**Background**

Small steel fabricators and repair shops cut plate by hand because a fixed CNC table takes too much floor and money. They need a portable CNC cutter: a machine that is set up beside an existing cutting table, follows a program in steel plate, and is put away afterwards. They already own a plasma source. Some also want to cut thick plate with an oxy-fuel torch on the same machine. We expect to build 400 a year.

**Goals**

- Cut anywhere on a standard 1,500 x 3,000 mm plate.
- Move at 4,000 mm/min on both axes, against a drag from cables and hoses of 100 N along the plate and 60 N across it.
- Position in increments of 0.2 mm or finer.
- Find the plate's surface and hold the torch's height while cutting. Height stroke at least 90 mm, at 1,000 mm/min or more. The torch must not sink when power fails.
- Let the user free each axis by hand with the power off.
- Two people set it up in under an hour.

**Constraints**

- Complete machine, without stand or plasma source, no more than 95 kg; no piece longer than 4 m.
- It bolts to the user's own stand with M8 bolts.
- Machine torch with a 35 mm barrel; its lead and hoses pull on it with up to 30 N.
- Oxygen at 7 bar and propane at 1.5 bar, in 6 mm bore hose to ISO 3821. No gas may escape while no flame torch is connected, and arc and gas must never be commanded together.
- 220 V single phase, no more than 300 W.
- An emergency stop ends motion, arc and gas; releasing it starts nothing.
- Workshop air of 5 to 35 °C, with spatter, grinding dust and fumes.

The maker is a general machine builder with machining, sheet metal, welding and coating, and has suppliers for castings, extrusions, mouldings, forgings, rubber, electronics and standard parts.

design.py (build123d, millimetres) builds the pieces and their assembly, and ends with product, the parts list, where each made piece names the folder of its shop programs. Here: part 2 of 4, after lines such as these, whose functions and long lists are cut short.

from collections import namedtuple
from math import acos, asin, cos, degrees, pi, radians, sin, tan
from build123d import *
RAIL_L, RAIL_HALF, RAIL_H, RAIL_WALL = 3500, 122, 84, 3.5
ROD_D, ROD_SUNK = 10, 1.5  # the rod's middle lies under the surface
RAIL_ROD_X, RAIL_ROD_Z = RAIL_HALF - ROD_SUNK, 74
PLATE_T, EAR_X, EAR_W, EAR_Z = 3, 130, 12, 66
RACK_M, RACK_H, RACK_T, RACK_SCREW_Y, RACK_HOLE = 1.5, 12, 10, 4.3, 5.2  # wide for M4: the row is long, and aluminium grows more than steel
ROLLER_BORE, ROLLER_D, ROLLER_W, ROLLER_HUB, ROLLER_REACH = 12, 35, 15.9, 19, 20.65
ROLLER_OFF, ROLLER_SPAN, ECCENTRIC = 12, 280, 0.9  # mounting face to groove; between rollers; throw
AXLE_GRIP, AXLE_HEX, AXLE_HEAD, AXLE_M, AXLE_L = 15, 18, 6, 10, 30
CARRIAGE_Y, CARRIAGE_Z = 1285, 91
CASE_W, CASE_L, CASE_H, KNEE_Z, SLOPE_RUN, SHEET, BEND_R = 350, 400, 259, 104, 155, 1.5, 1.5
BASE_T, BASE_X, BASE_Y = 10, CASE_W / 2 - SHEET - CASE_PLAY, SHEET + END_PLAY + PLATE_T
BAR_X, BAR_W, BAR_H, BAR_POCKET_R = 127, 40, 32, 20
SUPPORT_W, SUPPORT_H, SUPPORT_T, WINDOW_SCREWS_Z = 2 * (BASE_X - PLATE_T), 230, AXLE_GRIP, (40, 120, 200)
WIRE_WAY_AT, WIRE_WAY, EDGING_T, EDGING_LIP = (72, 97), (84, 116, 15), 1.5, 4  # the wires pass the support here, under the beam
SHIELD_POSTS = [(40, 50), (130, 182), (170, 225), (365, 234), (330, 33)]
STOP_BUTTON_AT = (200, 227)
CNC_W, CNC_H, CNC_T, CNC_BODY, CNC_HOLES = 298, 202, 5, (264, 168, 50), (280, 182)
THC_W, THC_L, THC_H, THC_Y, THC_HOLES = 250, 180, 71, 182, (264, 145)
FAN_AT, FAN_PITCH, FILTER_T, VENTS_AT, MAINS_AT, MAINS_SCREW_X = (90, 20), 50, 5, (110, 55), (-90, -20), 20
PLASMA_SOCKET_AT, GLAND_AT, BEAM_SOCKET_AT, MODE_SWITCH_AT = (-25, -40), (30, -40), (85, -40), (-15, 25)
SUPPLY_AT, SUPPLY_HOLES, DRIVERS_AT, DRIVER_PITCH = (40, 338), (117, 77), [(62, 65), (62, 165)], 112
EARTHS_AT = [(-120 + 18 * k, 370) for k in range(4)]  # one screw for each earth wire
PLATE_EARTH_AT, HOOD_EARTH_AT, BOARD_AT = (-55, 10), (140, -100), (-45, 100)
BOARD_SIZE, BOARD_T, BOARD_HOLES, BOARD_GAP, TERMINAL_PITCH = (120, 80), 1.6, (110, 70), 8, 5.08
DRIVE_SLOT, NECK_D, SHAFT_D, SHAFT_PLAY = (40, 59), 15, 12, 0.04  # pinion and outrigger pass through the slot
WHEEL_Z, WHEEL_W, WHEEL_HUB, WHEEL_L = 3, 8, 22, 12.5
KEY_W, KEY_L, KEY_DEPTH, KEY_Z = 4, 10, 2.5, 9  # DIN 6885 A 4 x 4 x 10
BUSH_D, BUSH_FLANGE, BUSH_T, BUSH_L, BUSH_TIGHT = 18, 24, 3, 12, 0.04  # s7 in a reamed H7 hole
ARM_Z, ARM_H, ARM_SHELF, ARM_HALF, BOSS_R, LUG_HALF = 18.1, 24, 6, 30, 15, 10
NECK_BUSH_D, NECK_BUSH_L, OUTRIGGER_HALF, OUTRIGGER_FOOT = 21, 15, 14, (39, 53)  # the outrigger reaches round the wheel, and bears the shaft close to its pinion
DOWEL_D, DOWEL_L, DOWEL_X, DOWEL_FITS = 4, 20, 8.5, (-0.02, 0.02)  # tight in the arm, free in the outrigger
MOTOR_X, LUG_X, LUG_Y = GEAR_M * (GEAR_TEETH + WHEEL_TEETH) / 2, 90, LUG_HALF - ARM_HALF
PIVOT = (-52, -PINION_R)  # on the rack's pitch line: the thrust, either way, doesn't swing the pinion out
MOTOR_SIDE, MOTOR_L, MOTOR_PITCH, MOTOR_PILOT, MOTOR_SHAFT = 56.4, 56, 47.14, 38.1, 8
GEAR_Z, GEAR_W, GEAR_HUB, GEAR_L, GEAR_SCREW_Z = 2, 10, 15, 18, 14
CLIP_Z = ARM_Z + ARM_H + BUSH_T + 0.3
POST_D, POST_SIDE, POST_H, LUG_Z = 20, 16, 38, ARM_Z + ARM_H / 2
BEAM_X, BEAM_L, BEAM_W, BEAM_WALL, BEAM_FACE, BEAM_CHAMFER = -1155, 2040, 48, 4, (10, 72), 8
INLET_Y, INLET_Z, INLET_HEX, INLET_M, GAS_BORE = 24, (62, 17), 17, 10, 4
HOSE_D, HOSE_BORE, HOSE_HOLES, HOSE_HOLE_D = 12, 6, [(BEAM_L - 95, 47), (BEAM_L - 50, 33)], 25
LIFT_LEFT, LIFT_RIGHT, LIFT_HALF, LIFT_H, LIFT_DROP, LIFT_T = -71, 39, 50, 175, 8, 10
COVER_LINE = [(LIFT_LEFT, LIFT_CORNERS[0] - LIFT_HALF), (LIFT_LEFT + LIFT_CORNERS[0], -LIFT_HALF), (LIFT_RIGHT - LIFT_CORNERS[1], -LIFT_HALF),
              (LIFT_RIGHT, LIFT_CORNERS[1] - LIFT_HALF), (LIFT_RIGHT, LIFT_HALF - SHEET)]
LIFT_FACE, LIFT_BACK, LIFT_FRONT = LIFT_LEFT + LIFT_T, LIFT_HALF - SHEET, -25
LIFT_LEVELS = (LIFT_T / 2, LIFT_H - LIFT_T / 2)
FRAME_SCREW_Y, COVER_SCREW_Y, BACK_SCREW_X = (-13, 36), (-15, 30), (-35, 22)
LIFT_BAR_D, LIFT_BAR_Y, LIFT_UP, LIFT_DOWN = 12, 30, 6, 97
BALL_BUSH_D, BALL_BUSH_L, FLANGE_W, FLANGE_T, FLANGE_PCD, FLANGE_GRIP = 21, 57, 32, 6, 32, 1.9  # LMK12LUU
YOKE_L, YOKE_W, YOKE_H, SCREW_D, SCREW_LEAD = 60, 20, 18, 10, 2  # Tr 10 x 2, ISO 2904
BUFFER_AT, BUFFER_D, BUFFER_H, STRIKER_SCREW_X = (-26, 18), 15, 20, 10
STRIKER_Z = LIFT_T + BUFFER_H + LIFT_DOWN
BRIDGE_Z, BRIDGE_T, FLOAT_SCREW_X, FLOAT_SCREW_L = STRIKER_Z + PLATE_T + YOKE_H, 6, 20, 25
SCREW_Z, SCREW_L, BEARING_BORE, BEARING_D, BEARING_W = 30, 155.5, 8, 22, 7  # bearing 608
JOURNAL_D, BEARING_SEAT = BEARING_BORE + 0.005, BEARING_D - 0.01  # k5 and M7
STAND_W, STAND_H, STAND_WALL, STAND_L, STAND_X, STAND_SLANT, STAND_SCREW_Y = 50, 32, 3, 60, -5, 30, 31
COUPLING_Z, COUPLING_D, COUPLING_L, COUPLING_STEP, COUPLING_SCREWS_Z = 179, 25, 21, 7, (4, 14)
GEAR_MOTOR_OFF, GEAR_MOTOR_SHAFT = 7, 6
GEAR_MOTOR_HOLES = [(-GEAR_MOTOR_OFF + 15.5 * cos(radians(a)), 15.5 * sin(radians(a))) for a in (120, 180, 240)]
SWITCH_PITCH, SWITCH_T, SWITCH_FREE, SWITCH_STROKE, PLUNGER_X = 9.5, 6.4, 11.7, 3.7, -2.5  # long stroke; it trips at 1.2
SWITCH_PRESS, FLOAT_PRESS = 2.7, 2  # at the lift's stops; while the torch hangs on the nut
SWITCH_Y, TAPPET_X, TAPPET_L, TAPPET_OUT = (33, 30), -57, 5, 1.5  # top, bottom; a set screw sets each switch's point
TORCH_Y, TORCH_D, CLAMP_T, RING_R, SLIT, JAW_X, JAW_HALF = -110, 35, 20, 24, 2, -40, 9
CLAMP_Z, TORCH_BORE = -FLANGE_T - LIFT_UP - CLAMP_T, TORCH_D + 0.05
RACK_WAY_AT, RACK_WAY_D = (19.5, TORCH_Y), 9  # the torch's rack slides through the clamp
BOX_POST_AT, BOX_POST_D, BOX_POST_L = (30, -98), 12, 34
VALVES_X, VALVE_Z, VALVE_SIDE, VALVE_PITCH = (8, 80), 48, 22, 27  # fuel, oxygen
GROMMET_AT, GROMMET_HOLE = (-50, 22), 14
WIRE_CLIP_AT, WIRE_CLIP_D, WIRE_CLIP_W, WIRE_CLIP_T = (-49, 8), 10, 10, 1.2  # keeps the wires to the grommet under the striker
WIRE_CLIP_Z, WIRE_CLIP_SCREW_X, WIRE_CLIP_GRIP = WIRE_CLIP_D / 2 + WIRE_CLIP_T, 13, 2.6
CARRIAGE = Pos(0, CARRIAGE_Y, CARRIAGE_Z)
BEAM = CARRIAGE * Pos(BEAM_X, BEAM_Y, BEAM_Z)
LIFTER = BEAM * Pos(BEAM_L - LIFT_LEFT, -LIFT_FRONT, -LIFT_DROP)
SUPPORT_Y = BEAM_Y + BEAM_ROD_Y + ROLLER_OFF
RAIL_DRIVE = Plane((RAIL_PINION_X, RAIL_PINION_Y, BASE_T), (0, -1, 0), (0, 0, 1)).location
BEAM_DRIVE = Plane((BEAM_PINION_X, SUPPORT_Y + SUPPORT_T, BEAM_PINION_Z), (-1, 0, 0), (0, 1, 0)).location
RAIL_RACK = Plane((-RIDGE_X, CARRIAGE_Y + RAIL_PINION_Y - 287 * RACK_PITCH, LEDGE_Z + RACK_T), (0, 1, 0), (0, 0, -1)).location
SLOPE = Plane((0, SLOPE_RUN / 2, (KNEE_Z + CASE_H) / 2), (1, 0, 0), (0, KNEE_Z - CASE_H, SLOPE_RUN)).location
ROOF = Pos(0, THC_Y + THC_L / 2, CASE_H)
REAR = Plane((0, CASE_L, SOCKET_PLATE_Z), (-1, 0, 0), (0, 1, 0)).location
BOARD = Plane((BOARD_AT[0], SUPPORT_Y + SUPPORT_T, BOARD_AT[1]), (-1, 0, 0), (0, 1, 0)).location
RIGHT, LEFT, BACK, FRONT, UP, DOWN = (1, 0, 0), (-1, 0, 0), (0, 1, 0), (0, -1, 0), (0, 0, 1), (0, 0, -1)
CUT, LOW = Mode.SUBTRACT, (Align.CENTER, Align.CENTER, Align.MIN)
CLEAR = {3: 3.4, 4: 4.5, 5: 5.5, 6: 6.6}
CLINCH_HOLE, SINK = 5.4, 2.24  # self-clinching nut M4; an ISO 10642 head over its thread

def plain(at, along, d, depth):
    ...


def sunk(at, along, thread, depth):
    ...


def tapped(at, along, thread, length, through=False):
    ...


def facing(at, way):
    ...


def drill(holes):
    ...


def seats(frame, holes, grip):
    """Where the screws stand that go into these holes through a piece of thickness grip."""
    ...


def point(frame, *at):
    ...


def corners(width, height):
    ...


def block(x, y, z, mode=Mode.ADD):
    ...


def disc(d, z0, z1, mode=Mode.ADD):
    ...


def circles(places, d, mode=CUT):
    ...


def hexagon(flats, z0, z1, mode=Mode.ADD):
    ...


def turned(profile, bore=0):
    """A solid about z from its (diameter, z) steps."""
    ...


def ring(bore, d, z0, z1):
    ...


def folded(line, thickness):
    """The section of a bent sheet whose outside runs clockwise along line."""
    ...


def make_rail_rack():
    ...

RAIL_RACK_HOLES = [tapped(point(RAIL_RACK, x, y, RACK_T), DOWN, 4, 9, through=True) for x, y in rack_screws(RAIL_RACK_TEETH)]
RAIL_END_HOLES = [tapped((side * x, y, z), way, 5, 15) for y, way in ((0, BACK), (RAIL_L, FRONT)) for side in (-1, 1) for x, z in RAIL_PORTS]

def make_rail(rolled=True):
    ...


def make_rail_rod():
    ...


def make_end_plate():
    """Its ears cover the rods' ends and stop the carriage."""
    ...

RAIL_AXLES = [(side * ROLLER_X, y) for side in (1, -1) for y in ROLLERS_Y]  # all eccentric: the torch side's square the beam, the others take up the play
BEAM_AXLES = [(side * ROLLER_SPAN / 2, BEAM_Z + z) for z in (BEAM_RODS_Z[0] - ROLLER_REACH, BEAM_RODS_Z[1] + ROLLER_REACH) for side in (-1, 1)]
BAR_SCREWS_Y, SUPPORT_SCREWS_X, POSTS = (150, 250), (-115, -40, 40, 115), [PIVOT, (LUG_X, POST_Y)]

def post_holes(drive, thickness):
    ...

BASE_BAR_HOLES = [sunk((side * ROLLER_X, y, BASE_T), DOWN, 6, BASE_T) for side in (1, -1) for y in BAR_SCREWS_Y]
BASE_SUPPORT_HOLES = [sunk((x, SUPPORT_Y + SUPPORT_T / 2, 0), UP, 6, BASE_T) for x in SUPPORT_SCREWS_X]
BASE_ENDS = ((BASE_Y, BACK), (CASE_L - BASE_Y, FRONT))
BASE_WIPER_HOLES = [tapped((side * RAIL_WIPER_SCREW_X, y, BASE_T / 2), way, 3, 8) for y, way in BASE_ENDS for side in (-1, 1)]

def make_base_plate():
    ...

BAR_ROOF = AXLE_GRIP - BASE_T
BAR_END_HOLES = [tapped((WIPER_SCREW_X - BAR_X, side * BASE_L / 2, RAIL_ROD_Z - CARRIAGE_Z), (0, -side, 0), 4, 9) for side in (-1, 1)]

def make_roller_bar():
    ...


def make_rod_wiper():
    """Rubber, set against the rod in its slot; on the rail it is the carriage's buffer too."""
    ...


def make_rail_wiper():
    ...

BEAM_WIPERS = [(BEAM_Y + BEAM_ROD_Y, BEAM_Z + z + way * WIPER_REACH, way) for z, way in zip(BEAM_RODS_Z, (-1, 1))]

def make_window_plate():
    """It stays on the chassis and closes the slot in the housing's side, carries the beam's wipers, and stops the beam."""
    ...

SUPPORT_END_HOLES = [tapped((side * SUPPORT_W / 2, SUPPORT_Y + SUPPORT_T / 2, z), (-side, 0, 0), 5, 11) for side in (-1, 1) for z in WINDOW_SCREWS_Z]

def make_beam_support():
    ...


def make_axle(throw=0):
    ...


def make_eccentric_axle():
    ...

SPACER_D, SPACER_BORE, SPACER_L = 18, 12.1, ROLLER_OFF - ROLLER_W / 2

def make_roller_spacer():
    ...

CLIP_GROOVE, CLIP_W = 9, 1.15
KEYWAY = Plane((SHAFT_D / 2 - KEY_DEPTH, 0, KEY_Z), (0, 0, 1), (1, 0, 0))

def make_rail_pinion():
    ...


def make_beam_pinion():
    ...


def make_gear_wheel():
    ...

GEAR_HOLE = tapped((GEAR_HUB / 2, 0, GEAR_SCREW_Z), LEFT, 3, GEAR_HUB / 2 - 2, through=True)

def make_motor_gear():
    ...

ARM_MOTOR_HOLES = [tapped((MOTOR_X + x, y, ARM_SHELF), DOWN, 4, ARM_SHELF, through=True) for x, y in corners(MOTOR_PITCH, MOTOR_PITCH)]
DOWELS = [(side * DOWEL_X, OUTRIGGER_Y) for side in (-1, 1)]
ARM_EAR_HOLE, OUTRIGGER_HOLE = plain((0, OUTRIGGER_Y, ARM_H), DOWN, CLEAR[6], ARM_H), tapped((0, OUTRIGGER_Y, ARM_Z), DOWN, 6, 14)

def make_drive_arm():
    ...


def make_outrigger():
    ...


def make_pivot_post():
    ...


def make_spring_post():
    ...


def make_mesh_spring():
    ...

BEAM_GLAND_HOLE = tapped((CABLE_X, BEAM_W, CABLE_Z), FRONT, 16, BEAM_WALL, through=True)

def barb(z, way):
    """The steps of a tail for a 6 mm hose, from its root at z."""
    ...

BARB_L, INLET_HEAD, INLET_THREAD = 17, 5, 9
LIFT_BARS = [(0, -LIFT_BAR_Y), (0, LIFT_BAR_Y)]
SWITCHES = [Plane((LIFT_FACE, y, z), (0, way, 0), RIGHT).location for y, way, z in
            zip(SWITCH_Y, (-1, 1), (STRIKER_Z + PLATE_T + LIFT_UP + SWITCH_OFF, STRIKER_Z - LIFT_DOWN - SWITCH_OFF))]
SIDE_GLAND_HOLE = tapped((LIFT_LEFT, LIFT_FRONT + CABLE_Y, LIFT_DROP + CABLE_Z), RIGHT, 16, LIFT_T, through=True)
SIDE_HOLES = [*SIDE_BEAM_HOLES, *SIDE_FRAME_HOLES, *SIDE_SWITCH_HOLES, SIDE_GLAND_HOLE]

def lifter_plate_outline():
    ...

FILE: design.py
def make_lifter_plate():
    with BuildPart() as plate:
        extrude(Plane.YZ.offset(LIFT_LEFT) * lifter_plate_outline(), LIFT_T, dir=RIGHT)
        drill(SIDE_HOLES)
    return plate.part


def deck_outline():
    """Top plate and guide block fill the cover."""
    with BuildSketch() as outline:
        Polygon(*COVER_LINE[:-1], (LIFT_RIGHT, LIFT_HALF), (LIFT_LEFT, LIFT_HALF), align=None)
        offset(amount=-SHEET, kind=Kind.INTERSECTION)
        split(bisect_by=Plane.YZ.offset(LIFT_FACE))
        fillet(outline.vertices(), 2)
    return outline.sketch


DECK_FRAME_HOLES = [tapped((LIFT_FACE, y, LIFT_T / 2), RIGHT, 5, 12) for y in FRAME_SCREW_Y]
DECK_COVER_HOLES = [*[tapped((LIFT_RIGHT - SHEET, y, LIFT_T / 2), LEFT, 4, 10) for y in COVER_SCREW_Y],
                    *[tapped((x, LIFT_BACK, LIFT_T / 2), FRONT, 4, 10) for x in BACK_SCREW_X]]
STAND_SCREWS = [(STAND_X, side * STAND_SCREW_Y) for side in (-1, 1)]
TOP_STAND_HOLES = [tapped((x, y, LIFT_T), DOWN, 4, LIFT_T, through=True) for x, y in STAND_SCREWS]
SCREW_HOLE, BEARING_DEPTH, BALL_BUSH_SEAT = 18, BEARING_W + 0.2, BALL_BUSH_D + 0.02
FLANGE_SCREWS = corners(FLANGE_PCD * cos(radians(45)), FLANGE_PCD * sin(radians(45)))
GUIDE_FLANGE_HOLES = [tapped((x, bar + y, 0), UP, 4, LIFT_T, through=True) for _, bar in LIFT_BARS for x, y in FLANGE_SCREWS]
GUIDE_CLIP_HOLE = tapped((WIRE_CLIP_AT[0] + WIRE_CLIP_SCREW_X, WIRE_CLIP_AT[1], LIFT_T), DOWN, 4, LIFT_T, through=True)
GUIDE_HOLES = [*DECK_FRAME_HOLES, *DECK_COVER_HOLES, *GUIDE_FLANGE_HOLES, GUIDE_CLIP_HOLE, tapped((*BUFFER_AT, LIFT_T), DOWN, 4, LIFT_T, through=True)]


def make_guide_block():
    with BuildPart() as guide:
        extrude(deck_outline(), LIFT_T, dir=UP)
        with Locations(*LIFT_BARS):
            Hole(BALL_BUSH_SEAT / 2)
        drill(GUIDE_HOLES)
    return guide.part


def make_top_plate():
    with BuildPart() as plate:
        extrude(deck_outline(), LIFT_T, dir=UP)
        with Locations((0, 0, LIFT_T)):
            CounterBoreHole(SCREW_HOLE / 2, BEARING_SEAT / 2, BEARING_DEPTH)
        drill(DECK_FRAME_HOLES + DECK_COVER_HOLES + TOP_STAND_HOLES)
    return plate.part


def make_lifter_cover():
    with BuildPart() as cover:
        extrude(folded(COVER_LINE[::-1], SHEET), LIFT_H, dir=UP)
        drill([plain((LIFT_RIGHT, y, z), LEFT, CLEAR[4], SHEET) for y in COVER_SCREW_Y for z in LIFT_LEVELS])
    return cover.part


VALVE_SCREWS = [(x, VALVE_Z + side * 9) for x in VALVES_X for side in (-1, 1)]


def make_valve_plate():
    with BuildPart() as plate:
        with BuildSketch() as sketch:
            with Locations((LIFT_LEFT, 0)):
                Rectangle(LIFT_RIGHT - LIFT_LEFT, LIFT_H, align=Align.MIN)
            with Locations((VALVES_X[1] - 20, VALVE_Z)):
                Rectangle(40 + VALVE_SIDE, 34)
            fillet(sketch.vertices(), 2)
            circles([(x, z) for x in BACK_SCREW_X for z in LIFT_LEVELS] + VALVE_SCREWS, CLEAR[4])
            circles([GROMMET_AT], GROMMET_HOLE)
        extrude(amount=SHEET)
    return plate.part


STAND_HOLES = [plain((0, 0, 0), UP, SCREW_HOLE, STAND_WALL), *[plain((x, y, 0), UP, CLEAR[4], STAND_WALL) for x, y in STAND_SCREWS],
               *[plain((x, y, 0), UP, 6.5, STAND_WALL) for x, y in GEAR_MOTOR_HOLES],  # the motor's screws go in through these
               plain((0, 0, STAND_H), DOWN, 12.3, STAND_WALL), *[plain((x, y, STAND_H), DOWN, CLEAR[3], STAND_WALL) for x, y in GEAR_MOTOR_HOLES]]


def make_motor_stand():
    """A length of box tube. Its foot keeps the bearing down; the slanted ends leave its screws free."""
    slant = STAND_H / 2 * tan(radians(STAND_SLANT))
    with BuildPart() as stand:
        with BuildSketch(Plane.YZ.offset(STAND_X)):
            Polygon((-STAND_L / 2 - slant, 0), (STAND_L / 2 + slant, 0), (STAND_L / 2 - slant, STAND_H), (slant - STAND_L / 2, STAND_H), align=None)
        extrude(amount=STAND_W / 2, both=True)
        with Locations((STAND_X, 0, STAND_H / 2)):
            Box(STAND_W - 2 * STAND_WALL, 2 * STAND_L, STAND_H - 2 * STAND_WALL, mode=CUT)
        drill(STAND_HOLES)
    return stand.part


SCREW_SEAT, SCREW_THREAD = LIFT_H - BEARING_DEPTH - SCREW_Z, BRIDGE_Z + LIFT_UP + 1 - SCREW_Z
SCREW_CLIP, SCREW_FLAT = SCREW_SEAT + BEARING_W + 0.05, (BEARING_BORE / 2 - 0.5, COUPLING_Z - SCREW_Z)
SCREW_BODY = [(SCREW_D - 3, 0), (SCREW_D, 1.5), (SCREW_D, SCREW_THREAD), (7.4, SCREW_THREAD), (7.4, SCREW_THREAD + 4), (11.5, SCREW_THREAD + 4), (11.5, SCREW_SEAT)]
SCREW_JOURNAL = [(JOURNAL_D, SCREW_SEAT), (JOURNAL_D, SCREW_CLIP), (6, SCREW_CLIP), (6, SCREW_CLIP + 0.75), (JOURNAL_D, SCREW_CLIP + 0.75),
                 (JOURNAL_D, SCREW_L - 0.5), (JOURNAL_D - 1, SCREW_L)]


def make_lead_screw():
    with BuildPart() as screw:
        add(turned(SCREW_BODY + SCREW_JOURNAL))
        block((SCREW_FLAT[0], BEARING_BORE), (-BEARING_BORE, BEARING_BORE), (SCREW_FLAT[1], SCREW_L), CUT)
    return screw.part


COUPLING_BORES = (BEARING_BORE + 0.02, GEAR_MOTOR_SHAFT + 0.02)
COUPLING_HOLES = [tapped((COUPLING_D / 2, 0, z), LEFT, 4, COUPLING_D / 2 - 1.5, through=True) for z in COUPLING_SCREWS_Z]


def make_coupling():
    with BuildPart() as coupling:
        add(ring(COUPLING_BORES[1], COUPLING_D, 0, COUPLING_L))
        disc(COUPLING_BORES[0], 0, COUPLING_STEP, CUT)
        drill(COUPLING_HOLES)
    return coupling.part

FLOAT_SCREWS, STRIKER_SCREWS = ([(side * x, 0) for side in (-1, 1)] for x in (FLOAT_SCREW_X, STRIKER_SCREW_X))
FLOAT_SWITCH = Plane((-YOKE_L / 2, 0, YOKE_H - SWITCH_FREE + FLOAT_PRESS), FRONT, LEFT).location  # on the yoke, under the bridge
YOKE_STRIKER_HOLES = [tapped((x, y, 0), UP, 4, 8) for x, y in STRIKER_SCREWS]
YOKE_SWITCH_HOLES = [tapped(point(FLOAT_SWITCH, side * SWITCH_PITCH / 2, 0), RIGHT, 2, 6.5) for side in (-1, 1)]
YOKE_HOLES = [*[plain((x, y, YOKE_H), DOWN, 6.3, YOKE_H) for x, y in FLOAT_SCREWS], tapped((0, 0, YOKE_H), DOWN, SCREW_D, YOKE_H, through=True),
              *YOKE_STRIKER_HOLES, *YOKE_SWITCH_HOLES]


def make_nut_yoke():
    """The bars' bridge only lies on it: when the nozzle meets the plate it runs on, and the float switch opens."""
    with BuildPart() as yoke:
        Box(YOKE_L, YOKE_W, YOKE_H, align=LOW)
        drill(YOKE_HOLES)
    return yoke.part


TAPPET_HOLES = [tapped((TAPPET_X, point(switch, PLUNGER_X, 0).Y, z), way, 3, PLATE_T, through=True) for switch, z, way in zip(SWITCHES, (0, PLATE_T), (UP, DOWN))]

def striker_outline():
    with BuildSketch() as outline:
        Rectangle(YOKE_L, YOKE_W)
        Polygon((-YOKE_L / 2, 0), (-18, 0), (-18, 40), (LIFT_FACE + 1, 40), (LIFT_FACE + 1, 23), (-YOKE_L / 2, 23), align=None)
        fillet(outline.vertices(), 2)
        circles(FLOAT_SCREWS, CLEAR[6])
        circles(STRIKER_SCREWS, CLEAR[4])
        circles([(0, 0)], SCREW_D + 1)
    return outline.sketch


def make_striker():
    with BuildPart() as striker:
        extrude(striker_outline(), PLATE_T, dir=UP)
        drill(TAPPET_HOLES)
    return striker.part


BRIDGE_BAR_HOLES = [plain((x, y, BRIDGE_T), DOWN, CLEAR[6], BRIDGE_T) for x, y in LIFT_BARS]
BRIDGE_HOLES = [*[tapped((x, y, 0), UP, 5, BRIDGE_T, through=True) for x, y in FLOAT_SCREWS], *BRIDGE_BAR_HOLES]


def bridge_outline():
    with BuildSketch() as outline:
        Rectangle(YOKE_W, 2 * LIFT_BAR_Y + YOKE_W)
        with Locations((-5, 0)):
            Rectangle(YOKE_L + 10, YOKE_W)
        fillet(outline.vertices(), 4)
        circles([(0, 0)], SCREW_D + 4)
    return outline.sketch


def make_bar_bridge():
    with BuildPart() as bridge:
        extrude(bridge_outline(), BRIDGE_T, dir=UP)
        drill(BRIDGE_HOLES)
    return bridge.part


LIFT_BAR_L, LIFT_BAR_LEAD = BRIDGE_Z - CLAMP_Z - CLAMP_T, 0.5
LIFT_BAR_HOLES = [tapped((0, 0, 0), UP, 6, 14), tapped((0, 0, LIFT_BAR_L), DOWN, 6, 14)]


def make_lifting_bar():
    with BuildPart() as bar:  # hard-chromed h6 shafting
        Cylinder(LIFT_BAR_D / 2, LIFT_BAR_L, align=LOW)
        chamfer(bar.edges().filter_by(GeomType.CIRCLE), LIFT_BAR_LEAD)
        drill(LIFT_BAR_HOLES)
    return bar.part


CLAMP_HOLES = [plain((x, y, CLAMP_T), DOWN, CLEAR[6], CLAMP_T) for x, y in (*LIFT_BARS, BOX_POST_AT)]
JAW_AT = Vector(JAW_X + 8, TORCH_Y - JAW_HALF, CLAMP_T / 2)
JAW_HOLES = [plain(JAW_AT, BACK, CLEAR[6], JAW_HALF), tapped(JAW_AT + (0, JAW_HALF, 0), BACK, 6, JAW_HALF, through=True)]


def clamp_outline():
    with BuildSketch() as outline:
        SlotCenterPoint((0, (TORCH_Y + LIFT_BAR_Y) / 2), (0, LIFT_BAR_Y), 24)
        circles([(0, TORCH_Y)], 2 * RING_R, Mode.ADD)
        with Locations((BOX_POST_AT[0] + 8, BOX_POST_AT[1] + 10)):  # carries the box post, and bridges the rack's way
            RectangleRounded(2 * RING_R, 32, 8, align=Align.MAX)
        with Locations((JAW_X / 2, TORCH_Y)):
            RectangleRounded(-JAW_X, 2 * JAW_HALF, 2)
        fillet([v for v in outline.vertices() if (Vector(v) - (0, TORCH_Y)).length < RING_R + 2], 5.5)
    return outline.sketch


def make_torch_clamp():
    with BuildPart() as clamp:
        extrude(clamp_outline(), CLAMP_T, dir=UP)
        with Locations((0, TORCH_Y)):
            Hole(TORCH_BORE / 2)  # for a 35 mm machine torch
        with Locations(RACK_WAY_AT):
            Hole(RACK_WAY_D / 2)
        block((JAW_X, 0), (TORCH_Y - SLIT / 2, TORCH_Y + SLIT / 2), (0, CLAMP_T), CUT)
        drill(CLAMP_HOLES + JAW_HOLES)
    return clamp.part


BOX_POST_PROFILE = [(BOX_POST_D, 0), (BOX_POST_D, BOX_POST_L), (4.6, BOX_POST_L), (4.6, BOX_POST_L + 2), (6, BOX_POST_L + 2),
                    (6, BOX_POST_L + 9.3), (4.6, BOX_POST_L + 10)]
BOX_POST_HOLE = tapped((0, 0, 0), UP, 6, 12)


def make_box_post():
    with BuildPart() as post:
        add(turned(BOX_POST_PROFILE))
        drill([BOX_POST_HOLE])
    return post.part


# Bought parts
CAP_HEAD, BUTTON_HEAD, KEY_SIZE = {2: 3.8, 3: 5.5, 4: 7, 5: 8.5, 6: 10}, {3: 5.7, 4: 7.6, 5: 9.5, 6: 10.5}, {2: 1.5, 3: 2.5, 4: 3, 5: 4, 6: 5}


def make_screw(standard, d, length):
    """ISO 4762 cap, ISO 7380 button, ISO 10642 countersunk or ISO 4026 set screw."""
    head = {4762: lambda: [(d, 0), (CAP_HEAD[d], 0), (CAP_HEAD[d], 0.9 * d), (0.9 * CAP_HEAD[d], d)],
            7380: lambda: [(d, 0), (BUTTON_HEAD[d], 0), (BUTTON_HEAD[d], 0.08 * d), (0.85 * BUTTON_HEAD[d], 0.3 * d), (0.5 * BUTTON_HEAD[d], 0.55 * d)],
            10642: lambda: [(d, -0.62 * d), (SINK * d, 0)], 4026: lambda: [(d, 0)]}[standard]()
    with BuildPart() as screw:
        add(turned([(0.8 * d, -length), (d, 0.1 * d - length), *head]))
        hexagon(KEY_SIZE[d] * {4762: 1, 4026: 0.66}.get(standard, 0.8), head[-1][1] - 0.4 * d, head[-1][1], CUT)
    return screw.part


def make_hexagon_bolt(d, length, flats, height):
    with BuildPart() as bolt:
        add(turned([(0.8 * d, -length), (d, 0.1 * d - length), (d, 0)]))
        hexagon(flats, 0, height)
    return bolt.part


def make_float_screw():
    """ISO 7379 shoulder screw 6, M5; the origin is at the shoulder's end."""
    with BuildPart() as screw:
        add(turned([(5, -9.5), (5, -2.4), (3.86, -2.4), (3.86, 0), (6, 0), (6, FLOAT_SCREW_L), (10, FLOAT_SCREW_L), (10, FLOAT_SCREW_L + 4.5)]))
        hexagon(3, FLOAT_SCREW_L + 2.1, FLOAT_SCREW_L + 4.5, CUT)
    return screw.part


def make_nut(d, flats, height, collar=0):
    with BuildPart() as nut:
        hexagon(flats, 0, height)
        disc(flats - 1, 0, height + collar)
        Hole(d / 2)
    return nut.part


def make_clinch_nut():
    return turned([(CLINCH_HOLE, -0.9), (CLINCH_HOLE, 0), (7.9, 0), (7.9, 2)], 4)


def make_clip(groove, outside, thickness):
    with BuildPart() as clip:
        add(ring(groove, outside, 0, thickness))
        block((-outside, 0), (-0.42 * groove, 0.42 * groove), (0, thickness), CUT)
    return clip.part


def make_key():
    with BuildPart() as key:
        with BuildSketch():
            SlotOverall(KEY_L, KEY_W)
        extrude(amount=KEY_W)
    return key.part


def make_dowel():
    return turned([(0.8 * DOWEL_D, 0), (DOWEL_D, 0.1 * DOWEL_D), (DOWEL_D, DOWEL_L - 0.1 * DOWEL_D), (0.8 * DOWEL_D, DOWEL_L)])


def make_bush():
    return turned([(BUSH_D + BUSH_TIGHT, BUSH_T - BUSH_L), (BUSH_D + BUSH_TIGHT, 0), (BUSH_FLANGE, 0), (BUSH_FLANGE, BUSH_T)], SHAFT_D)


def make_neck_bush():
    with BuildPart() as bush:
        add(ring(NECK_D, NECK_BUSH_D + BUSH_TIGHT, -NECK_BUSH_L, 0))
        chamfer(bush.edges().filter_by(GeomType.CIRCLE), 0.4)
    return bush.part


def make_ball_bush():
    with BuildPart() as bush:
        with BuildSketch():
            RectangleRounded(FLANGE_W, FLANGE_W, 4)
        extrude(amount=-FLANGE_T)
        disc(BALL_BUSH_D, 0, BALL_BUSH_L - FLANGE_T)
        Hole(LIFT_BAR_D / 2 + 0.02)
        with Locations(*FLANGE_SCREWS):
            Hole(CLEAR[4] / 2)
            disc(7.5, -FLANGE_T, -FLANGE_GRIP, CUT)
    return bush.part


def make_buffer():
    return turned([(4, -10), (4, 0), (BUFFER_D, 0), (BUFFER_D, BUFFER_H)])


def make_roller_hub():
    return ring(ROLLER_BORE, ROLLER_HUB, -ROLLER_W / 2, ROLLER_W / 2)


def make_roller():
    with BuildPart() as roller:
        add(ring(ROLLER_HUB + 0.1, ROLLER_D, -ROLLER_W / 2, ROLLER_W / 2))
        Torus(ROLLER_REACH + 0.03, ROD_D / 2 + 0.03, mode=CUT)
        for z in (-ROLLER_W / 2, ROLLER_W / 2):  # the seals lie below the faces
            disc(28, z - 0.5, z + 0.5, CUT)
    return roller.part


def make_stepper():
    with BuildPart() as motor:
        Box(MOTOR_SIDE, MOTOR_SIDE, MOTOR_L, align=(Align.CENTER, Align.CENTER, Align.MAX))
        chamfer(motor.edges().filter_by(Axis.Z), 4)
        with Locations(*corners(MOTOR_PITCH, MOTOR_PITCH)):
            Hole(2.55)
        with Locations(*corners(MOTOR_PITCH + 10, MOTOR_PITCH + 10)):  # room for the screws' heads
            block((-9.8, 9.8), (-9.8, 9.8), (-MOTOR_L, -5), CUT)
        disc(MOTOR_PILOT, 0, 1.6)
        disc(MOTOR_SHAFT + 0.2, -4, 1.6, CUT)
    return motor.part


def make_motor_shaft(d, root, flat):
    with BuildPart() as shaft:
        disc(d, root, 21)
        block((d / 2 - 0.5, d), (-d, d), (21 - flat, 21), CUT)
    return shaft.part


def make_gear_motor():
    with BuildPart() as motor:
        with Locations((-GEAR_MOTOR_OFF, 0)):
            add(turned([(10, -55.3), (10, -52.8), (32, -52.8), (34.5, -51.5), (34.5, -22), (37, -22), (37, 0)]))
        with Locations((-GEAR_MOTOR_OFF, -11), (-GEAR_MOTOR_OFF, 11)):  # terminals
            block((-1.5, 1.5), (-0.25, 0.25), (-58.8, -52.8))
        disc(12, 0, 6)
        disc(GEAR_MOTOR_SHAFT + 0.06, -6, 6, CUT)
        with Locations(*GEAR_MOTOR_HOLES):
            Hole(1.5, 3.6)
    return motor.part


def make_switch():
    with BuildPart() as case:
        block((-9.9, 9.9), (-2.9, 7.3), (0, SWITCH_T))
        with Locations((-SWITCH_PITCH / 2, 0), (SWITCH_PITCH / 2, 0)):
            Hole(1.175)
        drill([plain((PLUNGER_X, 7.3, SWITCH_T / 2), FRONT, 2.1, 5.5)])
        with Locations(*[(x, -4.7, SWITCH_T / 2) for x in (-8, 0.8, 8)]):  # terminals
            Box(0.5, 3.6, 3.2)
    return case.part


def make_switch_plunger():
    return facing((PLUNGER_X, SWITCH_FREE, SWITCH_T / 2), FRONT) * ring(0, 2, 0, 6)


MODE_PIVOT, MODE_TILT = 7.8, 13  # plasma to one side, flame to the other, dry run in the middle


def make_mode_switch():
    with BuildPart() as case:
        block((-14.5, 14.5), (-9.5, 9.5), (-20, 0))
        disc(12, 0, 12)
        disc(8, 4, 12, CUT)
        with Locations((0, 0, -28)), GridLocations(9.5, 10.5, 3, 2):  # terminals
            Box(0.8, 6.3, 8, align=LOW)
    return case.part


def make_mode_lever():
    with BuildPart() as lever:
        add(turned([(4, 0), (6, 20), (4, 21.7)]))
        Sphere(3.7)
    return lever.part


def make_stop_button():
    with BuildPart() as body:
        add(turned([(22, -13), (22, 0), (29.5, 0), (29.5, 11)]))
        disc(18.3, -1, 11, CUT)
    return body.part


def make_stop_contact():
    with BuildPart() as contact:
        block((-14.5, 14.5), (-14.5, 14.5), (-19, -13))
        block((-5, 5), (-19, 19), (-47, -19))
    return contact.part


def make_stop_head():
    with BuildPart() as head:
        add(turned([(18, 10), (18, 20), (40, 20), (40, 39)]))
        fillet(head.edges().group_by(Axis.Z)[-1], 9.5)
    return head.part


def make_cnc_case():
    with BuildPart() as case:
        with BuildSketch():
            RectangleRounded(CNC_W, CNC_H, 5)
            circles(corners(*CNC_HOLES), CLEAR[4])
        extrude(amount=CNC_T)
        with BuildSketch():
            RectangleRounded(*CNC_BODY[:2], 2)
        extrude(amount=-CNC_BODY[2])
        with Locations(CNC_SCREEN_AT):
            block((-80, 80), (-47, 47), (CNC_T - 2, CNC_T), CUT)
        with BuildSketch(Plane.XY.offset(CNC_T)), Locations((-108, -78)):  # USB cover
            RectangleRounded(24, 14, 4)
        extrude(amount=2)
    return case.part


CNC_SCREEN_AT = (-44, 27)


def make_cnc_screen():
    with BuildPart() as screen:
        with Locations(CNC_SCREEN_AT):
            block((-80, 80), (-47, 47), (CNC_T - 2, CNC_T - 1))
    return screen.part


def make_cnc_keypad():
    with BuildPart() as pad:
        with BuildSketch(Plane.XY.offset(CNC_T)) as sketch:
            Polygon((46, -84), (132, -84), (132, 80), (46, 80), align=None)
            Polygon((-128, -58), (-88, -58), (-88, -84), (37, -84), (37, -35), (-128, -35), align=None)
            fillet(sketch.vertices(), 4)
        extrude(amount=0.6)
    return pad.part


def make_cnc_keys():
    rows = [61 - 18 * k for k in range(5)]
    keys = [(59 + 18 * k, y) for k in range(3) for y in (*rows, -32, -50, -68)] + [(117, y) for y in rows]
    keys += [(29 - 20 * k, -48) for k in range(8)] + [(29 - 20 * k, -68) for k in range(6)]
    with BuildPart() as domes:
        with BuildSketch(Plane.XY.offset(CNC_T + 0.6)):
            with Locations(*keys):
                RectangleRounded(13, 13, 2.5)
            circles([(117, -35), (117, -65)], 15, Mode.ADD)
        extrude(amount=1.2)
    return domes.part


THC_FACE, THC_DISPLAYS = Plane.XZ.offset(THC_L / 2 - 1), [(-76, 51), (-76, 28)]


def make_thc_case():
    with BuildPart() as case:
        Box(THC_W, THC_L, THC_H, align=LOW)
        fillet(case.edges().filter_by(Axis.Y).group_by(Axis.Z)[-1], 3)
        block((3 - THC_W / 2, THC_W / 2 - 3), (-THC_L / 2, 2 - THC_L / 2), (3, THC_H - 3), CUT)
        with BuildSketch():  # flanges
            RectangleRounded(THC_HOLES[0] + 12, THC_L - 8, 3)
            circles(corners(*THC_HOLES), CLEAR[4])
        extrude(amount=SHEET)
    return case.part


def make_thc_face():
    with BuildPart() as face:
        with BuildSketch(THC_FACE):
            with Locations((0, THC_H / 2)):
                Rectangle(THC_W - 6, THC_H - 6)
            with Locations(*THC_DISPLAYS):
                Rectangle(38, 18, mode=CUT)
        extrude(amount=-1)
        with BuildSketch(THC_FACE):  # keys and lamps
            with Locations((80, 39.5)), GridLocations(21, 22, 2, 2):
                RectangleRounded(13, 13, 2.5)
            circles([(-103, z) for z in (58, 51, 44, 37, 25)], 3.5, Mode.ADD)
        extrude(amount=1)
    return face.part


def make_thc_displays():
    with BuildPart() as displays:
        with BuildSketch(THC_FACE), Locations(*THC_DISPLAYS):
            Rectangle(38, 18)
        extrude(amount=-1)
    return displays.part


def make_thc_knobs():
    with BuildPart() as knobs:
        with BuildSketch(THC_FACE):
            circles([(-32, 48), (0, 58), (0, 30), (32, 48)], 14, Mode.ADD)
        extrude(amount=15, taper=4)
    return knobs.part


SUPPLY_TERMINALS = [(-71, -40.75 + 9.5 * k, 19.5) for k in range(7)]  # L, N, earth, -, -, +, +


def make_supply():
    with BuildPart() as supply:
        block((-62.5, 79.5), (-48.5, 48.5), (0, 30))
        block((-79.5, -62.5), (-48.5, 48.5), (0, 17))
        with Locations(*SUPPLY_TERMINALS):
            disc(6.6, -2.5, 0)
        with Locations(*corners(*SUPPLY_HOLES)):
            disc(3, 0, 2.6, CUT)
    return supply.part


def make_driver():
    with BuildPart() as driver:
        block((-59, 59), (-37.5, 37.5), (0, 4))
        block((-50, 50), (-37.5, 37.5), (4, 34))
        block((-45, 45), (37.5, 47), (12, 30))  # angled terminal plugs, which the wires enter from above
        with Locations((-DRIVER_PITCH / 2, 0), (DRIVER_PITCH / 2, 0)):
            Hole(CLEAR[4] / 2)
    return driver.part


def make_fan():
    with BuildPart() as fan:
        with BuildSketch():
            RectangleRounded(60, 60, 4)
            circles(corners(FAN_PITCH, FAN_PITCH), 4.3)
        extrude(amount=4)
        disc(60, 4, 25)
        disc(57, 0, 25, CUT)
        disc(31, 0, 24)
        with PolarLocations(21.5, 3):  # struts
            Box(15, 4, 3, align=LOW)
        with Locations((0, 0, 14)), PolarLocations(20.5, 7):  # blades
            Box(13, 16, 1.2, rotation=(50, 0, 0))
    return fan.part


def make_fan_filter():
    with BuildPart() as guard:
        with BuildSketch():
            RectangleRounded(60, 60, 4)
            circles(corners(FAN_PITCH, FAN_PITCH), CLEAR[4])
            with PolarLocations(16, 4):
                Circle(11, mode=CUT)
        extrude(amount=FILTER_T)
        disc(57, 0, FILTER_T - 1, CUT)
    return guard.part


MAINS_TABS = [(-4, 17.5, -32), (4, 17.5, -32), (0, -11.5, -32)]  # L, N, earth


def make_mains_inlet():
    with BuildPart() as inlet:
        with BuildSketch():
            RectangleRounded(31, 51.5, 2)
            SlotCenterToCenter(2 * MAINS_SCREW_X, 10)
        extrude(amount=3)
        with BuildSketch():
            RectangleRounded(27.1, 47.1, 2.3)
        extrude(amount=-24)
        block((-12.3, 12.3), (-21.8, -5.2), (-13.5, 3), CUT)
        block((-8.8, 8.8), (7.7, 20.3), (3, 5))  # rocker
        with Locations(*MAINS_TABS):
            Box(0.8, 4.8, 8, align=LOW)
        drill([sunk((side * MAINS_SCREW_X, 0, 3), DOWN, 3, 3) for side in (-1, 1)])
    return inlet.part


def make_socket(d, flange, front, inside, pin_r, pins):
    with BuildPart() as socket:
        add(turned([(d, -7.5), (d, -2.5), (flange, -2.5), (flange, 0), (d, 0), (d, front)]))
        disc(inside, 1, front, CUT)
        with PolarLocations(pin_r, pins):
            disc(1, -12, front - 2)
    return socket.part


def make_beam_plug():
    """As it sits on its socket."""
    with BuildPart() as plug:
        add(turned([(23.5, 4.5), (23.5, 16.5), (21, 16.5), (21, 38), (16, 40), (16, 46)]))
        disc(20, 4.5, 13, CUT)
        add(ring(14, 16.7, 1.5, 13))
        disc(8, 30, 46, CUT)
    return plug.part


def make_gland():
    with BuildPart() as gland:
        add(turned([(16, -8), (16, 0), (15.2, 0), (15.2, 5.5), (21, 5.5), (21, 19), (15.2, 25)]))
        hexagon(19, 0, 3.5)
        Hole(4)
    return gland.part


def make_grommet():
    return turned([(18, -SHEET - 2), (18, -SHEET), (GROMMET_HOLE, -SHEET), (GROMMET_HOLE, 0), (18, 0), (18, 2)], 10)


def make_wire_clip():
    """A P-clip: one band, which runs from the lower leg round the wires to the upper leg."""
    loop, bend, end = (WIRE_CLIP_D + WIRE_CLIP_T) / 2, 1 + WIRE_CLIP_T / 2, WIRE_CLIP_SCREW_X + WIRE_CLIP_W / 2
    lower, upper = WIRE_CLIP_T / 2, WIRE_CLIP_GRIP - WIRE_CLIP_T / 2
    fall = degrees(asin((WIRE_CLIP_Z - upper - bend) / (loop + bend)))
    bend_x = (loop + bend) * cos(radians(fall))
    with BuildPart() as clip:
        with BuildLine(Plane.XZ) as path:
            Line((end, lower), (0, lower))
            CenterArc((0, WIRE_CLIP_Z), loop, -90, -270 - fall)
            CenterArc((bend_x, upper + bend), bend, 180 - fall, 90 + fall)
            Line((bend_x, upper), (end, upper))
        with BuildSketch(Plane((end, 0, lower), BACK, LEFT)):
            Rectangle(WIRE_CLIP_W, WIRE_CLIP_T)
        sweep(path=path.line)
        drill([plain((WIRE_CLIP_SCREW_X, 0, 0), UP, 4.4, WIRE_CLIP_GRIP)])
        fillet(clip.edges().filter_by(Axis.Z).group_by(Axis.X)[-1], 4)
    return clip.part


def make_edging():
    """A length of rubber channel, laid round the wires' way through the beam support."""
    with BuildPart() as edging:
        for grown, z0, z1, mode in ((EDGING_LIP, -EDGING_T, 0, Mode.ADD), (0, 0, SUPPORT_T, Mode.ADD), (EDGING_LIP, SUPPORT_T, SUPPORT_T + EDGING_T, Mode.ADD),
                                    (-EDGING_T, -EDGING_T, SUPPORT_T + EDGING_T, CUT)):
            with BuildSketch(Plane.XY.offset(z0)):
                RectangleRounded(WIRE_WAY[0] + 2 * grown, WIRE_WAY[1] + 2 * grown, WIRE_WAY[2] + grown)
            extrude(amount=z1 - z0, mode=mode)
    return edging.part


TORCH_PROFILE = [(22, -45), (22, -13), (TORCH_D, -10), (TORCH_D, 288), (TORCH_D - 4, 290)]

def make_torch():
    with BuildPart() as torch:
        add(turned(TORCH_PROFILE))
        with Locations(facing((6, -16, 248), (6, -16, 0))):  # the screw of its sleeve
            disc(6, 0, 1.8)
        with BuildLine(Plane.XZ):  # the lead's stub
            TangentArc((0, 290), (-24, 364), tangent=(0, 1))
        with BuildSketch(Plane.XY.offset(290)):
            Circle(9.5)
        sweep()
    return torch.part


def make_torch_rack():
    with BuildPart() as strip:
        block((TORCH_D / 2, TORCH_D / 2 + 4.5), (-3, 3), (CLAMP_T + 2, 222))
    return strip.part


def make_torch_nozzle():
    return turned([(5, -64), (11, -60), (16, -52), (16, -45)])


def make_divider():
    with BuildPart() as box:
        with BuildSketch(Plane.XZ):
            Polygon((-7, 0), (8, 0), (24, 12), (24, 86), (-7, 86), align=None)
        extrude(amount=16, both=True)
        fillet(box.edges().filter_by(Axis.Z), 2)
        disc(6, 0, 12, CUT)
    return box.part


VALVE_HALF, VALVE_LIFT, VALVE_PORT_Z, PORT_D, PORT_L = 15, 6, -26, 13.16, 9  # outlets G 1/4

def make_valve(outlets):
    """One inlet tail, and a coil and a port for each outlet."""
    stations = [-k * VALVE_PITCH for k in range(outlets)]
    with BuildPart() as valve:
        block((stations[-1] - VALVE_SIDE / 2, VALVE_SIDE / 2), (-VALVE_SIDE / 2, VALVE_SIDE / 2), (-VALVE_HALF, VALVE_HALF))
        add(turned(barb(VALVE_HALF, 1)))
        with Locations(*[(x, 0, 0) for x in stations]):
            disc(20, VALVE_PORT_Z, -VALVE_HALF)
            disc(PORT_D, VALVE_PORT_Z, VALVE_PORT_Z + PORT_L + 1, CUT)
            disc(GAS_BORE, VALVE_PORT_Z, 9, CUT)
            with Locations(facing((0, 0, 0), BACK)):
                disc(VALVE_SIDE, VALVE_SIDE / 2, 42)  # coil
                disc(7.06, -3, 24, CUT)
        block((stations[-1] - 2.2, 2.2), (-2.2, 2.2), (7, 12), CUT)  # gallery
        Hole(GAS_BORE / 2)
        drill([plain((0, -VALVE_SIDE / 2, z - VALVE_Z), BACK, 4, 7.5) for x, z in VALVE_SCREWS[:2]])
    return valve.part


OUTLET_L, OUTLET_SEAT, POPPET_LIFT = 54, -36, 5


def make_outlet():
    """EN 561 quick coupling behind a flashback arrestor: only the flame torch's plug for that gas lifts its poppet."""
    with BuildPart() as outlet:
        add(turned([(19, -OUTLET_L), (19, OUTLET_SEAT - 2), (18, OUTLET_SEAT - 2), (18, -8), (PORT_D, -8), (PORT_D, PORT_L)]))
        hexagon(17, -8, 0)
        Hole(2.5)
        disc(15.2, OUTLET_SEAT, OUTLET_SEAT + 14, CUT)
        disc(8, -OUTLET_L, OUTLET_SEAT - 4, CUT)
    return outlet.part


def make_poppet():
    with BuildPart() as poppet:
        disc(15.1, OUTLET_SEAT, OUTLET_SEAT + 14 - POPPET_LIFT)
        disc(11, OUTLET_SEAT + 3, 0, CUT)
        block((-8, 8), (-3.2, 3.2), (OUTLET_SEAT, 0), Mode.INTERSECT)
    return poppet.part


def make_valve_plunger():
    return facing((0, 0, 0), BACK) * ring(0, 7, -3, 24 - VALVE_LIFT)


HOSE_LOOPS = [[(-60, 61, 62), (-28, 61, 108), (-92, 61, 184), (-129, 61, 238), (-119, 61, 294), (-70, 61, 314), (-16, 61, 288), (25, 61, 236),
               (25, 61, 165), (VALVES_X[0], 61, 115)],
              [(-25, 82, 62), (-6, 82, 116), (-72, 80, 178), (-104, 80, 222), (-87, 80, 265), (-38, 80, 277), (20, 80, 252), (80, 61, 185)]]


def make_hose(k):
    """In the lifter's coordinates: from an inlet along the inside of the beam, out of its back, and in a loop to a valve."""
    beam = Vector(LIFT_LEFT - BEAM_L, LIFT_FRONT, LIFT_DROP)
    start = beam + (INLET_THREAD - PLATE_T + 1, INLET_Y, INLET_Z[k])
    hole = beam + (HOSE_HOLES[k][0], BEAM_W - BEAM_WALL / 2, HOSE_HOLES[k][1])
    line = [start, Vector(hole.X - 200, start.Y, start.Z), hole + (-80, -30, 0), hole + (-24, -30, 0), hole + (32, 40, 0),
            *map(Vector, HOSE_LOOPS[k]), Vector(VALVES_X[k], LIFT_HALF + VALVE_SIDE / 2, VALVE_Z + VALVE_HALF + 1)]
    with BuildPart() as hose:
        with BuildLine():
            reached = start
            for before, corner, after in zip(line, line[1:], line[2:]):  # each corner is rounded as widely as its legs allow
                leg = min((corner - before).length, (after - corner).length) / 2
                enter, leave = corner + (before - corner).normalized() * leg, corner + (after - corner).normalized() * leg
                if (enter - reached).length > 0.001:
                    Line(reached, enter)
                reached = TangentArc(enter, leave, tangent=corner - before) @ 1
            Line(reached, line[-1])
        with BuildSketch(Plane(start, z_dir=RIGHT)):
            Circle(HOSE_D / 2)
            Circle(HOSE_BORE / 2, mode=CUT)
        sweep()
    return hose.part


if __name__ == "__main__":
    FLIP, XZ, YZ = Rot(180, 0, 0), Plane.XZ.location, Plane.YZ.location
    axle_holes = [CARRIAGE * Plane((x, y, -BAR_ROOF), BACK, UP).location for x, y in RAIL_AXLES]
    axle_holes += [CARRIAGE * Plane((x, SUPPORT_Y, z), RIGHT, BACK).location for x, z in BEAM_AXLES]
    axles = [hole * Pos(0 if k in (4, 5) else ECCENTRIC, 0, 0) for k, hole in enumerate(axle_holes)]
    bars = [CARRIAGE * Pos(0, CASE_L / 2, 0) * Rot(0, 0, turn) * Pos(BAR_X, 0, 0) for turn in (0, 180)]
    wiper_seats = [bar * Plane(hole.at, RIGHT, -hole.along).location for bar in bars for hole in BAR_END_HOLES]
    wiper_seats += [CARRIAGE * Plane((side * BASE_X, y, z), (0, 0, way), (side, 0, 0)).location for side in (-1, 1) for y, z, way in BEAM_WIPERS]
    drives = [CARRIAGE * RAIL_DRIVE, CARRIAGE * BEAM_DRIVE]
    arms = [drive * Pos(0, 0, ARM_Z) for drive in drives]
    motors = [arm * Pos(MOTOR_X, 0, ARM_SHELF) * FLIP for arm in arms]
    gears = [drive * Pos(MOTOR_X, 0, GEAR_Z) * Rot(0, 0, 90) for drive in drives]
    lugs = [drive * facing((LUG_X, LUG_Y + LUG_HALF, LUG_Z), BACK) for drive in drives]
    shield_posts = [CARRIAGE * facing((CASE_W / 2, y, z), RIGHT) for y, z in SHIELD_POSTS]
    stop_button = CARRIAGE * facing((-CASE_W / 2, *STOP_BUTTON_AT), LEFT)
    cnc, thc, rear, board = CARRIAGE * SLOPE, CARRIAGE * ROOF, CARRIAGE * REAR, CARRIAGE * BOARD * Pos(0, 0, BOARD_GAP)
    supply, mains, fan = CARRIAGE * Pos(*SUPPLY_AT, BASE_T), rear * Pos(*MAINS_AT, SHEET), rear * Pos(*FAN_AT) * FLIP
    earths = [*[CARRIAGE * Pos(x, y, BASE_T) for x, y in EARTHS_AT], rear * Pos(*PLATE_EARTH_AT) * FLIP, rear * Pos(*HOOD_EARTH_AT, -SHEET) * FLIP]
    drivers = [CARRIAGE * Pos(x, y, BASE_T) for x, y in DRIVERS_AT]
    plasma, beam_socket, mode_switch = (rear * Pos(x, y) for x, y in (PLASMA_SOCKET_AT, BEAM_SOCKET_AT, MODE_SWITCH_AT))
    glands = [rear * Pos(*GLAND_AT, SHEET), *seats(BEAM, [BEAM_GLAND_HOLE], 0), *seats(LIFTER, [SIDE_GLAND_HOLE], 0)]
    grommet, wire_clip = LIFTER * facing((GROMMET_AT[0], LIFT_HALF, GROMMET_AT[1]), BACK), LIFTER * Pos(*WIRE_CLIP_AT, LIFT_T)
    inlets = [BEAM * facing((-PLATE_T, INLET_Y, z), LEFT) for z in INLET_Z]
    valves = [LIFTER * Pos(x, LIFT_HALF + VALVE_SIDE / 2, VALVE_Z) for x in VALVES_X]
    stations = [*valves, valves[1] * Pos(-VALVE_PITCH, 0, 0)]  # fuel, preheat oxygen, cutting oxygen
    outlets = [station * Pos(0, 0, VALVE_PORT_Z) for station in stations]
    striker, yoke, bridge = (LIFTER * Pos(0, 0, z) for z in (STRIKER_Z, STRIKER_Z + PLATE_T, BRIDGE_Z))
    lift_switches, float_switch = [LIFTER * place for place in SWITCHES], yoke * FLOAT_SWITCH
    top, stand, clamp, spindle = LIFTER * Pos(0, 0, LIFT_H - LIFT_T), LIFTER * Pos(0, 0, LIFT_H), LIFTER * Pos(0, 0, CLAMP_Z), LIFTER * Rot(0, 0, 90)
    torch, box_post = clamp * Pos(0, TORCH_Y, 0), clamp * Pos(*BOX_POST_AT, CLAMP_T)
    lift_motor, divider = stand * Pos(0, 0, STAND_H) * FLIP, box_post * Pos(0, 0, BOX_POST_L)
    decks = [LIFTER, top]

    def each(shape, places):
        return [place * shape for place in places]

    def moved(places, *at):
        return [place * Pos(*at) for place in places]

    short_m4, long_m4, m5, m6_flat = make_screw(7380, 4, 10), make_screw(7380, 4, 16), make_screw(7380, 5, 16), make_screw(10642, 6, 25)
    assembly = Compound(children=[
        make_rail(),  # Rail-1
        *each(make_rail_rod(), [facing((side * RAIL_ROD_X, 0, RAIL_ROD_Z), BACK) for side in (1, -1)]),  # Rail rod
        RAIL_RACK * make_rail_rack(),  # Rail rack-1
        *each(long_m4, seats(Pos(), RAIL_RACK_HOLES, RACK_T)),  # Rail rack screw
        *each(make_end_plate(), [XZ, Pos(0, RAIL_L + PLATE_T, 0) * XZ]),  # End plate
        *each(make_screw(4762, 5, 16), seats(Pos(), RAIL_END_HOLES, PLATE_T)),  # End plate screw

        CARRIAGE * make_base_plate(),  # Base plate-1
        *each(make_roller_bar(), bars),  # Roller bar
        CARRIAGE * make_beam_support(),  # Beam support-1
        CARRIAGE * Pos(WIRE_WAY_AT[0], SUPPORT_Y + SUPPORT_T, WIRE_WAY_AT[1]) * XZ * make_edging(),  # Edge grommet-1
        *each(m6_flat, seats(CARRIAGE, BASE_BAR_HOLES + BASE_SUPPORT_HOLES + post_holes(RAIL_DRIVE, BASE_T) + post_holes(BEAM_DRIVE, SUPPORT_T), 0)),  # Frame screw
        *each(make_axle(), axles[4:6]),  # Axle
        *each(make_eccentric_axle(), axles[:4] + axles[6:]),  # Eccentric axle
        *each(make_roller_spacer(), moved(axles, 0, 0, -SPACER_L)),  # Roller spacer
        *each(make_roller_hub(), moved(axles, 0, 0, -ROLLER_OFF)),  # Roller hub
        *each(make_roller(), moved(axles, 0, 0, -ROLLER_OFF)),  # Roller
        *each(ring(10.5, 20, 0, 2), moved(axle_holes, 0, 0, AXLE_GRIP)),  # Axle washer
        *each(make_nut(10, 16, 8.4, 3), moved(axle_holes, 0, 0, AXLE_GRIP + 2)),  # Axle nut
        *each(make_window_plate(), [CARRIAGE * Pos(x, 0, 0) * YZ for x in (-BASE_X, SUPPORT_W / 2)]),  # Window plate
        *each(make_screw(7380, 5, 12), seats(CARRIAGE, SUPPORT_END_HOLES, PLATE_T)),  # Window screw
        *each(make_rod_wiper(), wiper_seats),  # Rod wiper
        *each(ring(4.3, 9, 0, 0.8), moved(wiper_seats, 0, 0, PLATE_T)),  # Wiper washer
        *each(short_m4, moved(wiper_seats, 0, 0, PLATE_T + 0.8)),  # Wiper screw
        *each(make_rail_wiper(), [Pos(0, CARRIAGE_Y + y, 0) * Rot(0, 0, turn) * XZ for (y, _), turn in zip(BASE_ENDS, (0, 180))]),  # Rail wiper
        *each(make_screw(10642, 3, 10), seats(CARRIAGE, BASE_WIPER_HOLES, PLATE_T)),  # Rail wiper screw

        *each(make_pivot_post(), moved(drives, *PIVOT)),  # Pivot post
        *each(make_spring_post(), moved(drives, *POSTS[1])),  # Spring post
        *each(make_drive_arm(), arms),  # Drive arm
        *each(make_bush(), [arm * Pos(x, y, z) * turn for arm in arms for x, y, z, turn in ((*PIVOT, 0, FLIP), (*PIVOT, ARM_H, Rot()), (0, 0, ARM_H, Rot()))]),  # Bush
        *each(make_outrigger(), drives),  # Outrigger
        *each(make_neck_bush(), drives),  # Neck bush
        *each(make_dowel(), [arm * Pos(x, y, -DOWEL_L / 2) for arm in arms for x, y in DOWELS]),  # Dowel
        *each(make_screw(4762, 6, 35), [seats(arm, [ARM_EAR_HOLE], 0)[0] for arm in arms]),  # Outrigger screw
        drives[0] * make_rail_pinion(),  # Rail pinion-1
        drives[1] * make_beam_pinion(),  # Beam pinion-1
        *each(make_key(), [drive * KEYWAY.location for drive in drives]),  # Key
        *each(make_gear_wheel(), moved(drives, 0, 0, WHEEL_Z)),  # Gear wheel
        *each(ring(13, 24, 0, 2.5), moved(drives, 0, 0, WHEEL_Z + WHEEL_L)),  # Thrust washer
        *each(make_clip(CLIP_GROOVE, 18.5, 1.1), moved(drives, 0, 0, CLIP_Z) + moved(drives, *PIVOT, CLIP_Z)),  # Drive clip
        *each(make_stepper(), motors),  # Stepper motor
        *each(make_motor_shaft(MOTOR_SHAFT, -3.8, 15), [motor * Rot(0, 0, -90) for motor in motors]),  # Stepper shaft
        *each(make_motor_gear(), gears),  # Motor gear
        *each(make_screw(4026, 3, 4), [seats(gear, [GEAR_HOLE], 0)[0] for gear in gears]),  # Gear set screw
        *each(make_screw(4762, 4, 12), [seat for arm in arms for seat in seats(arm, ARM_MOTOR_HOLES, 5)]),  # Motor screw

        *each(make_mesh_spring(), lugs),  # Mesh spring
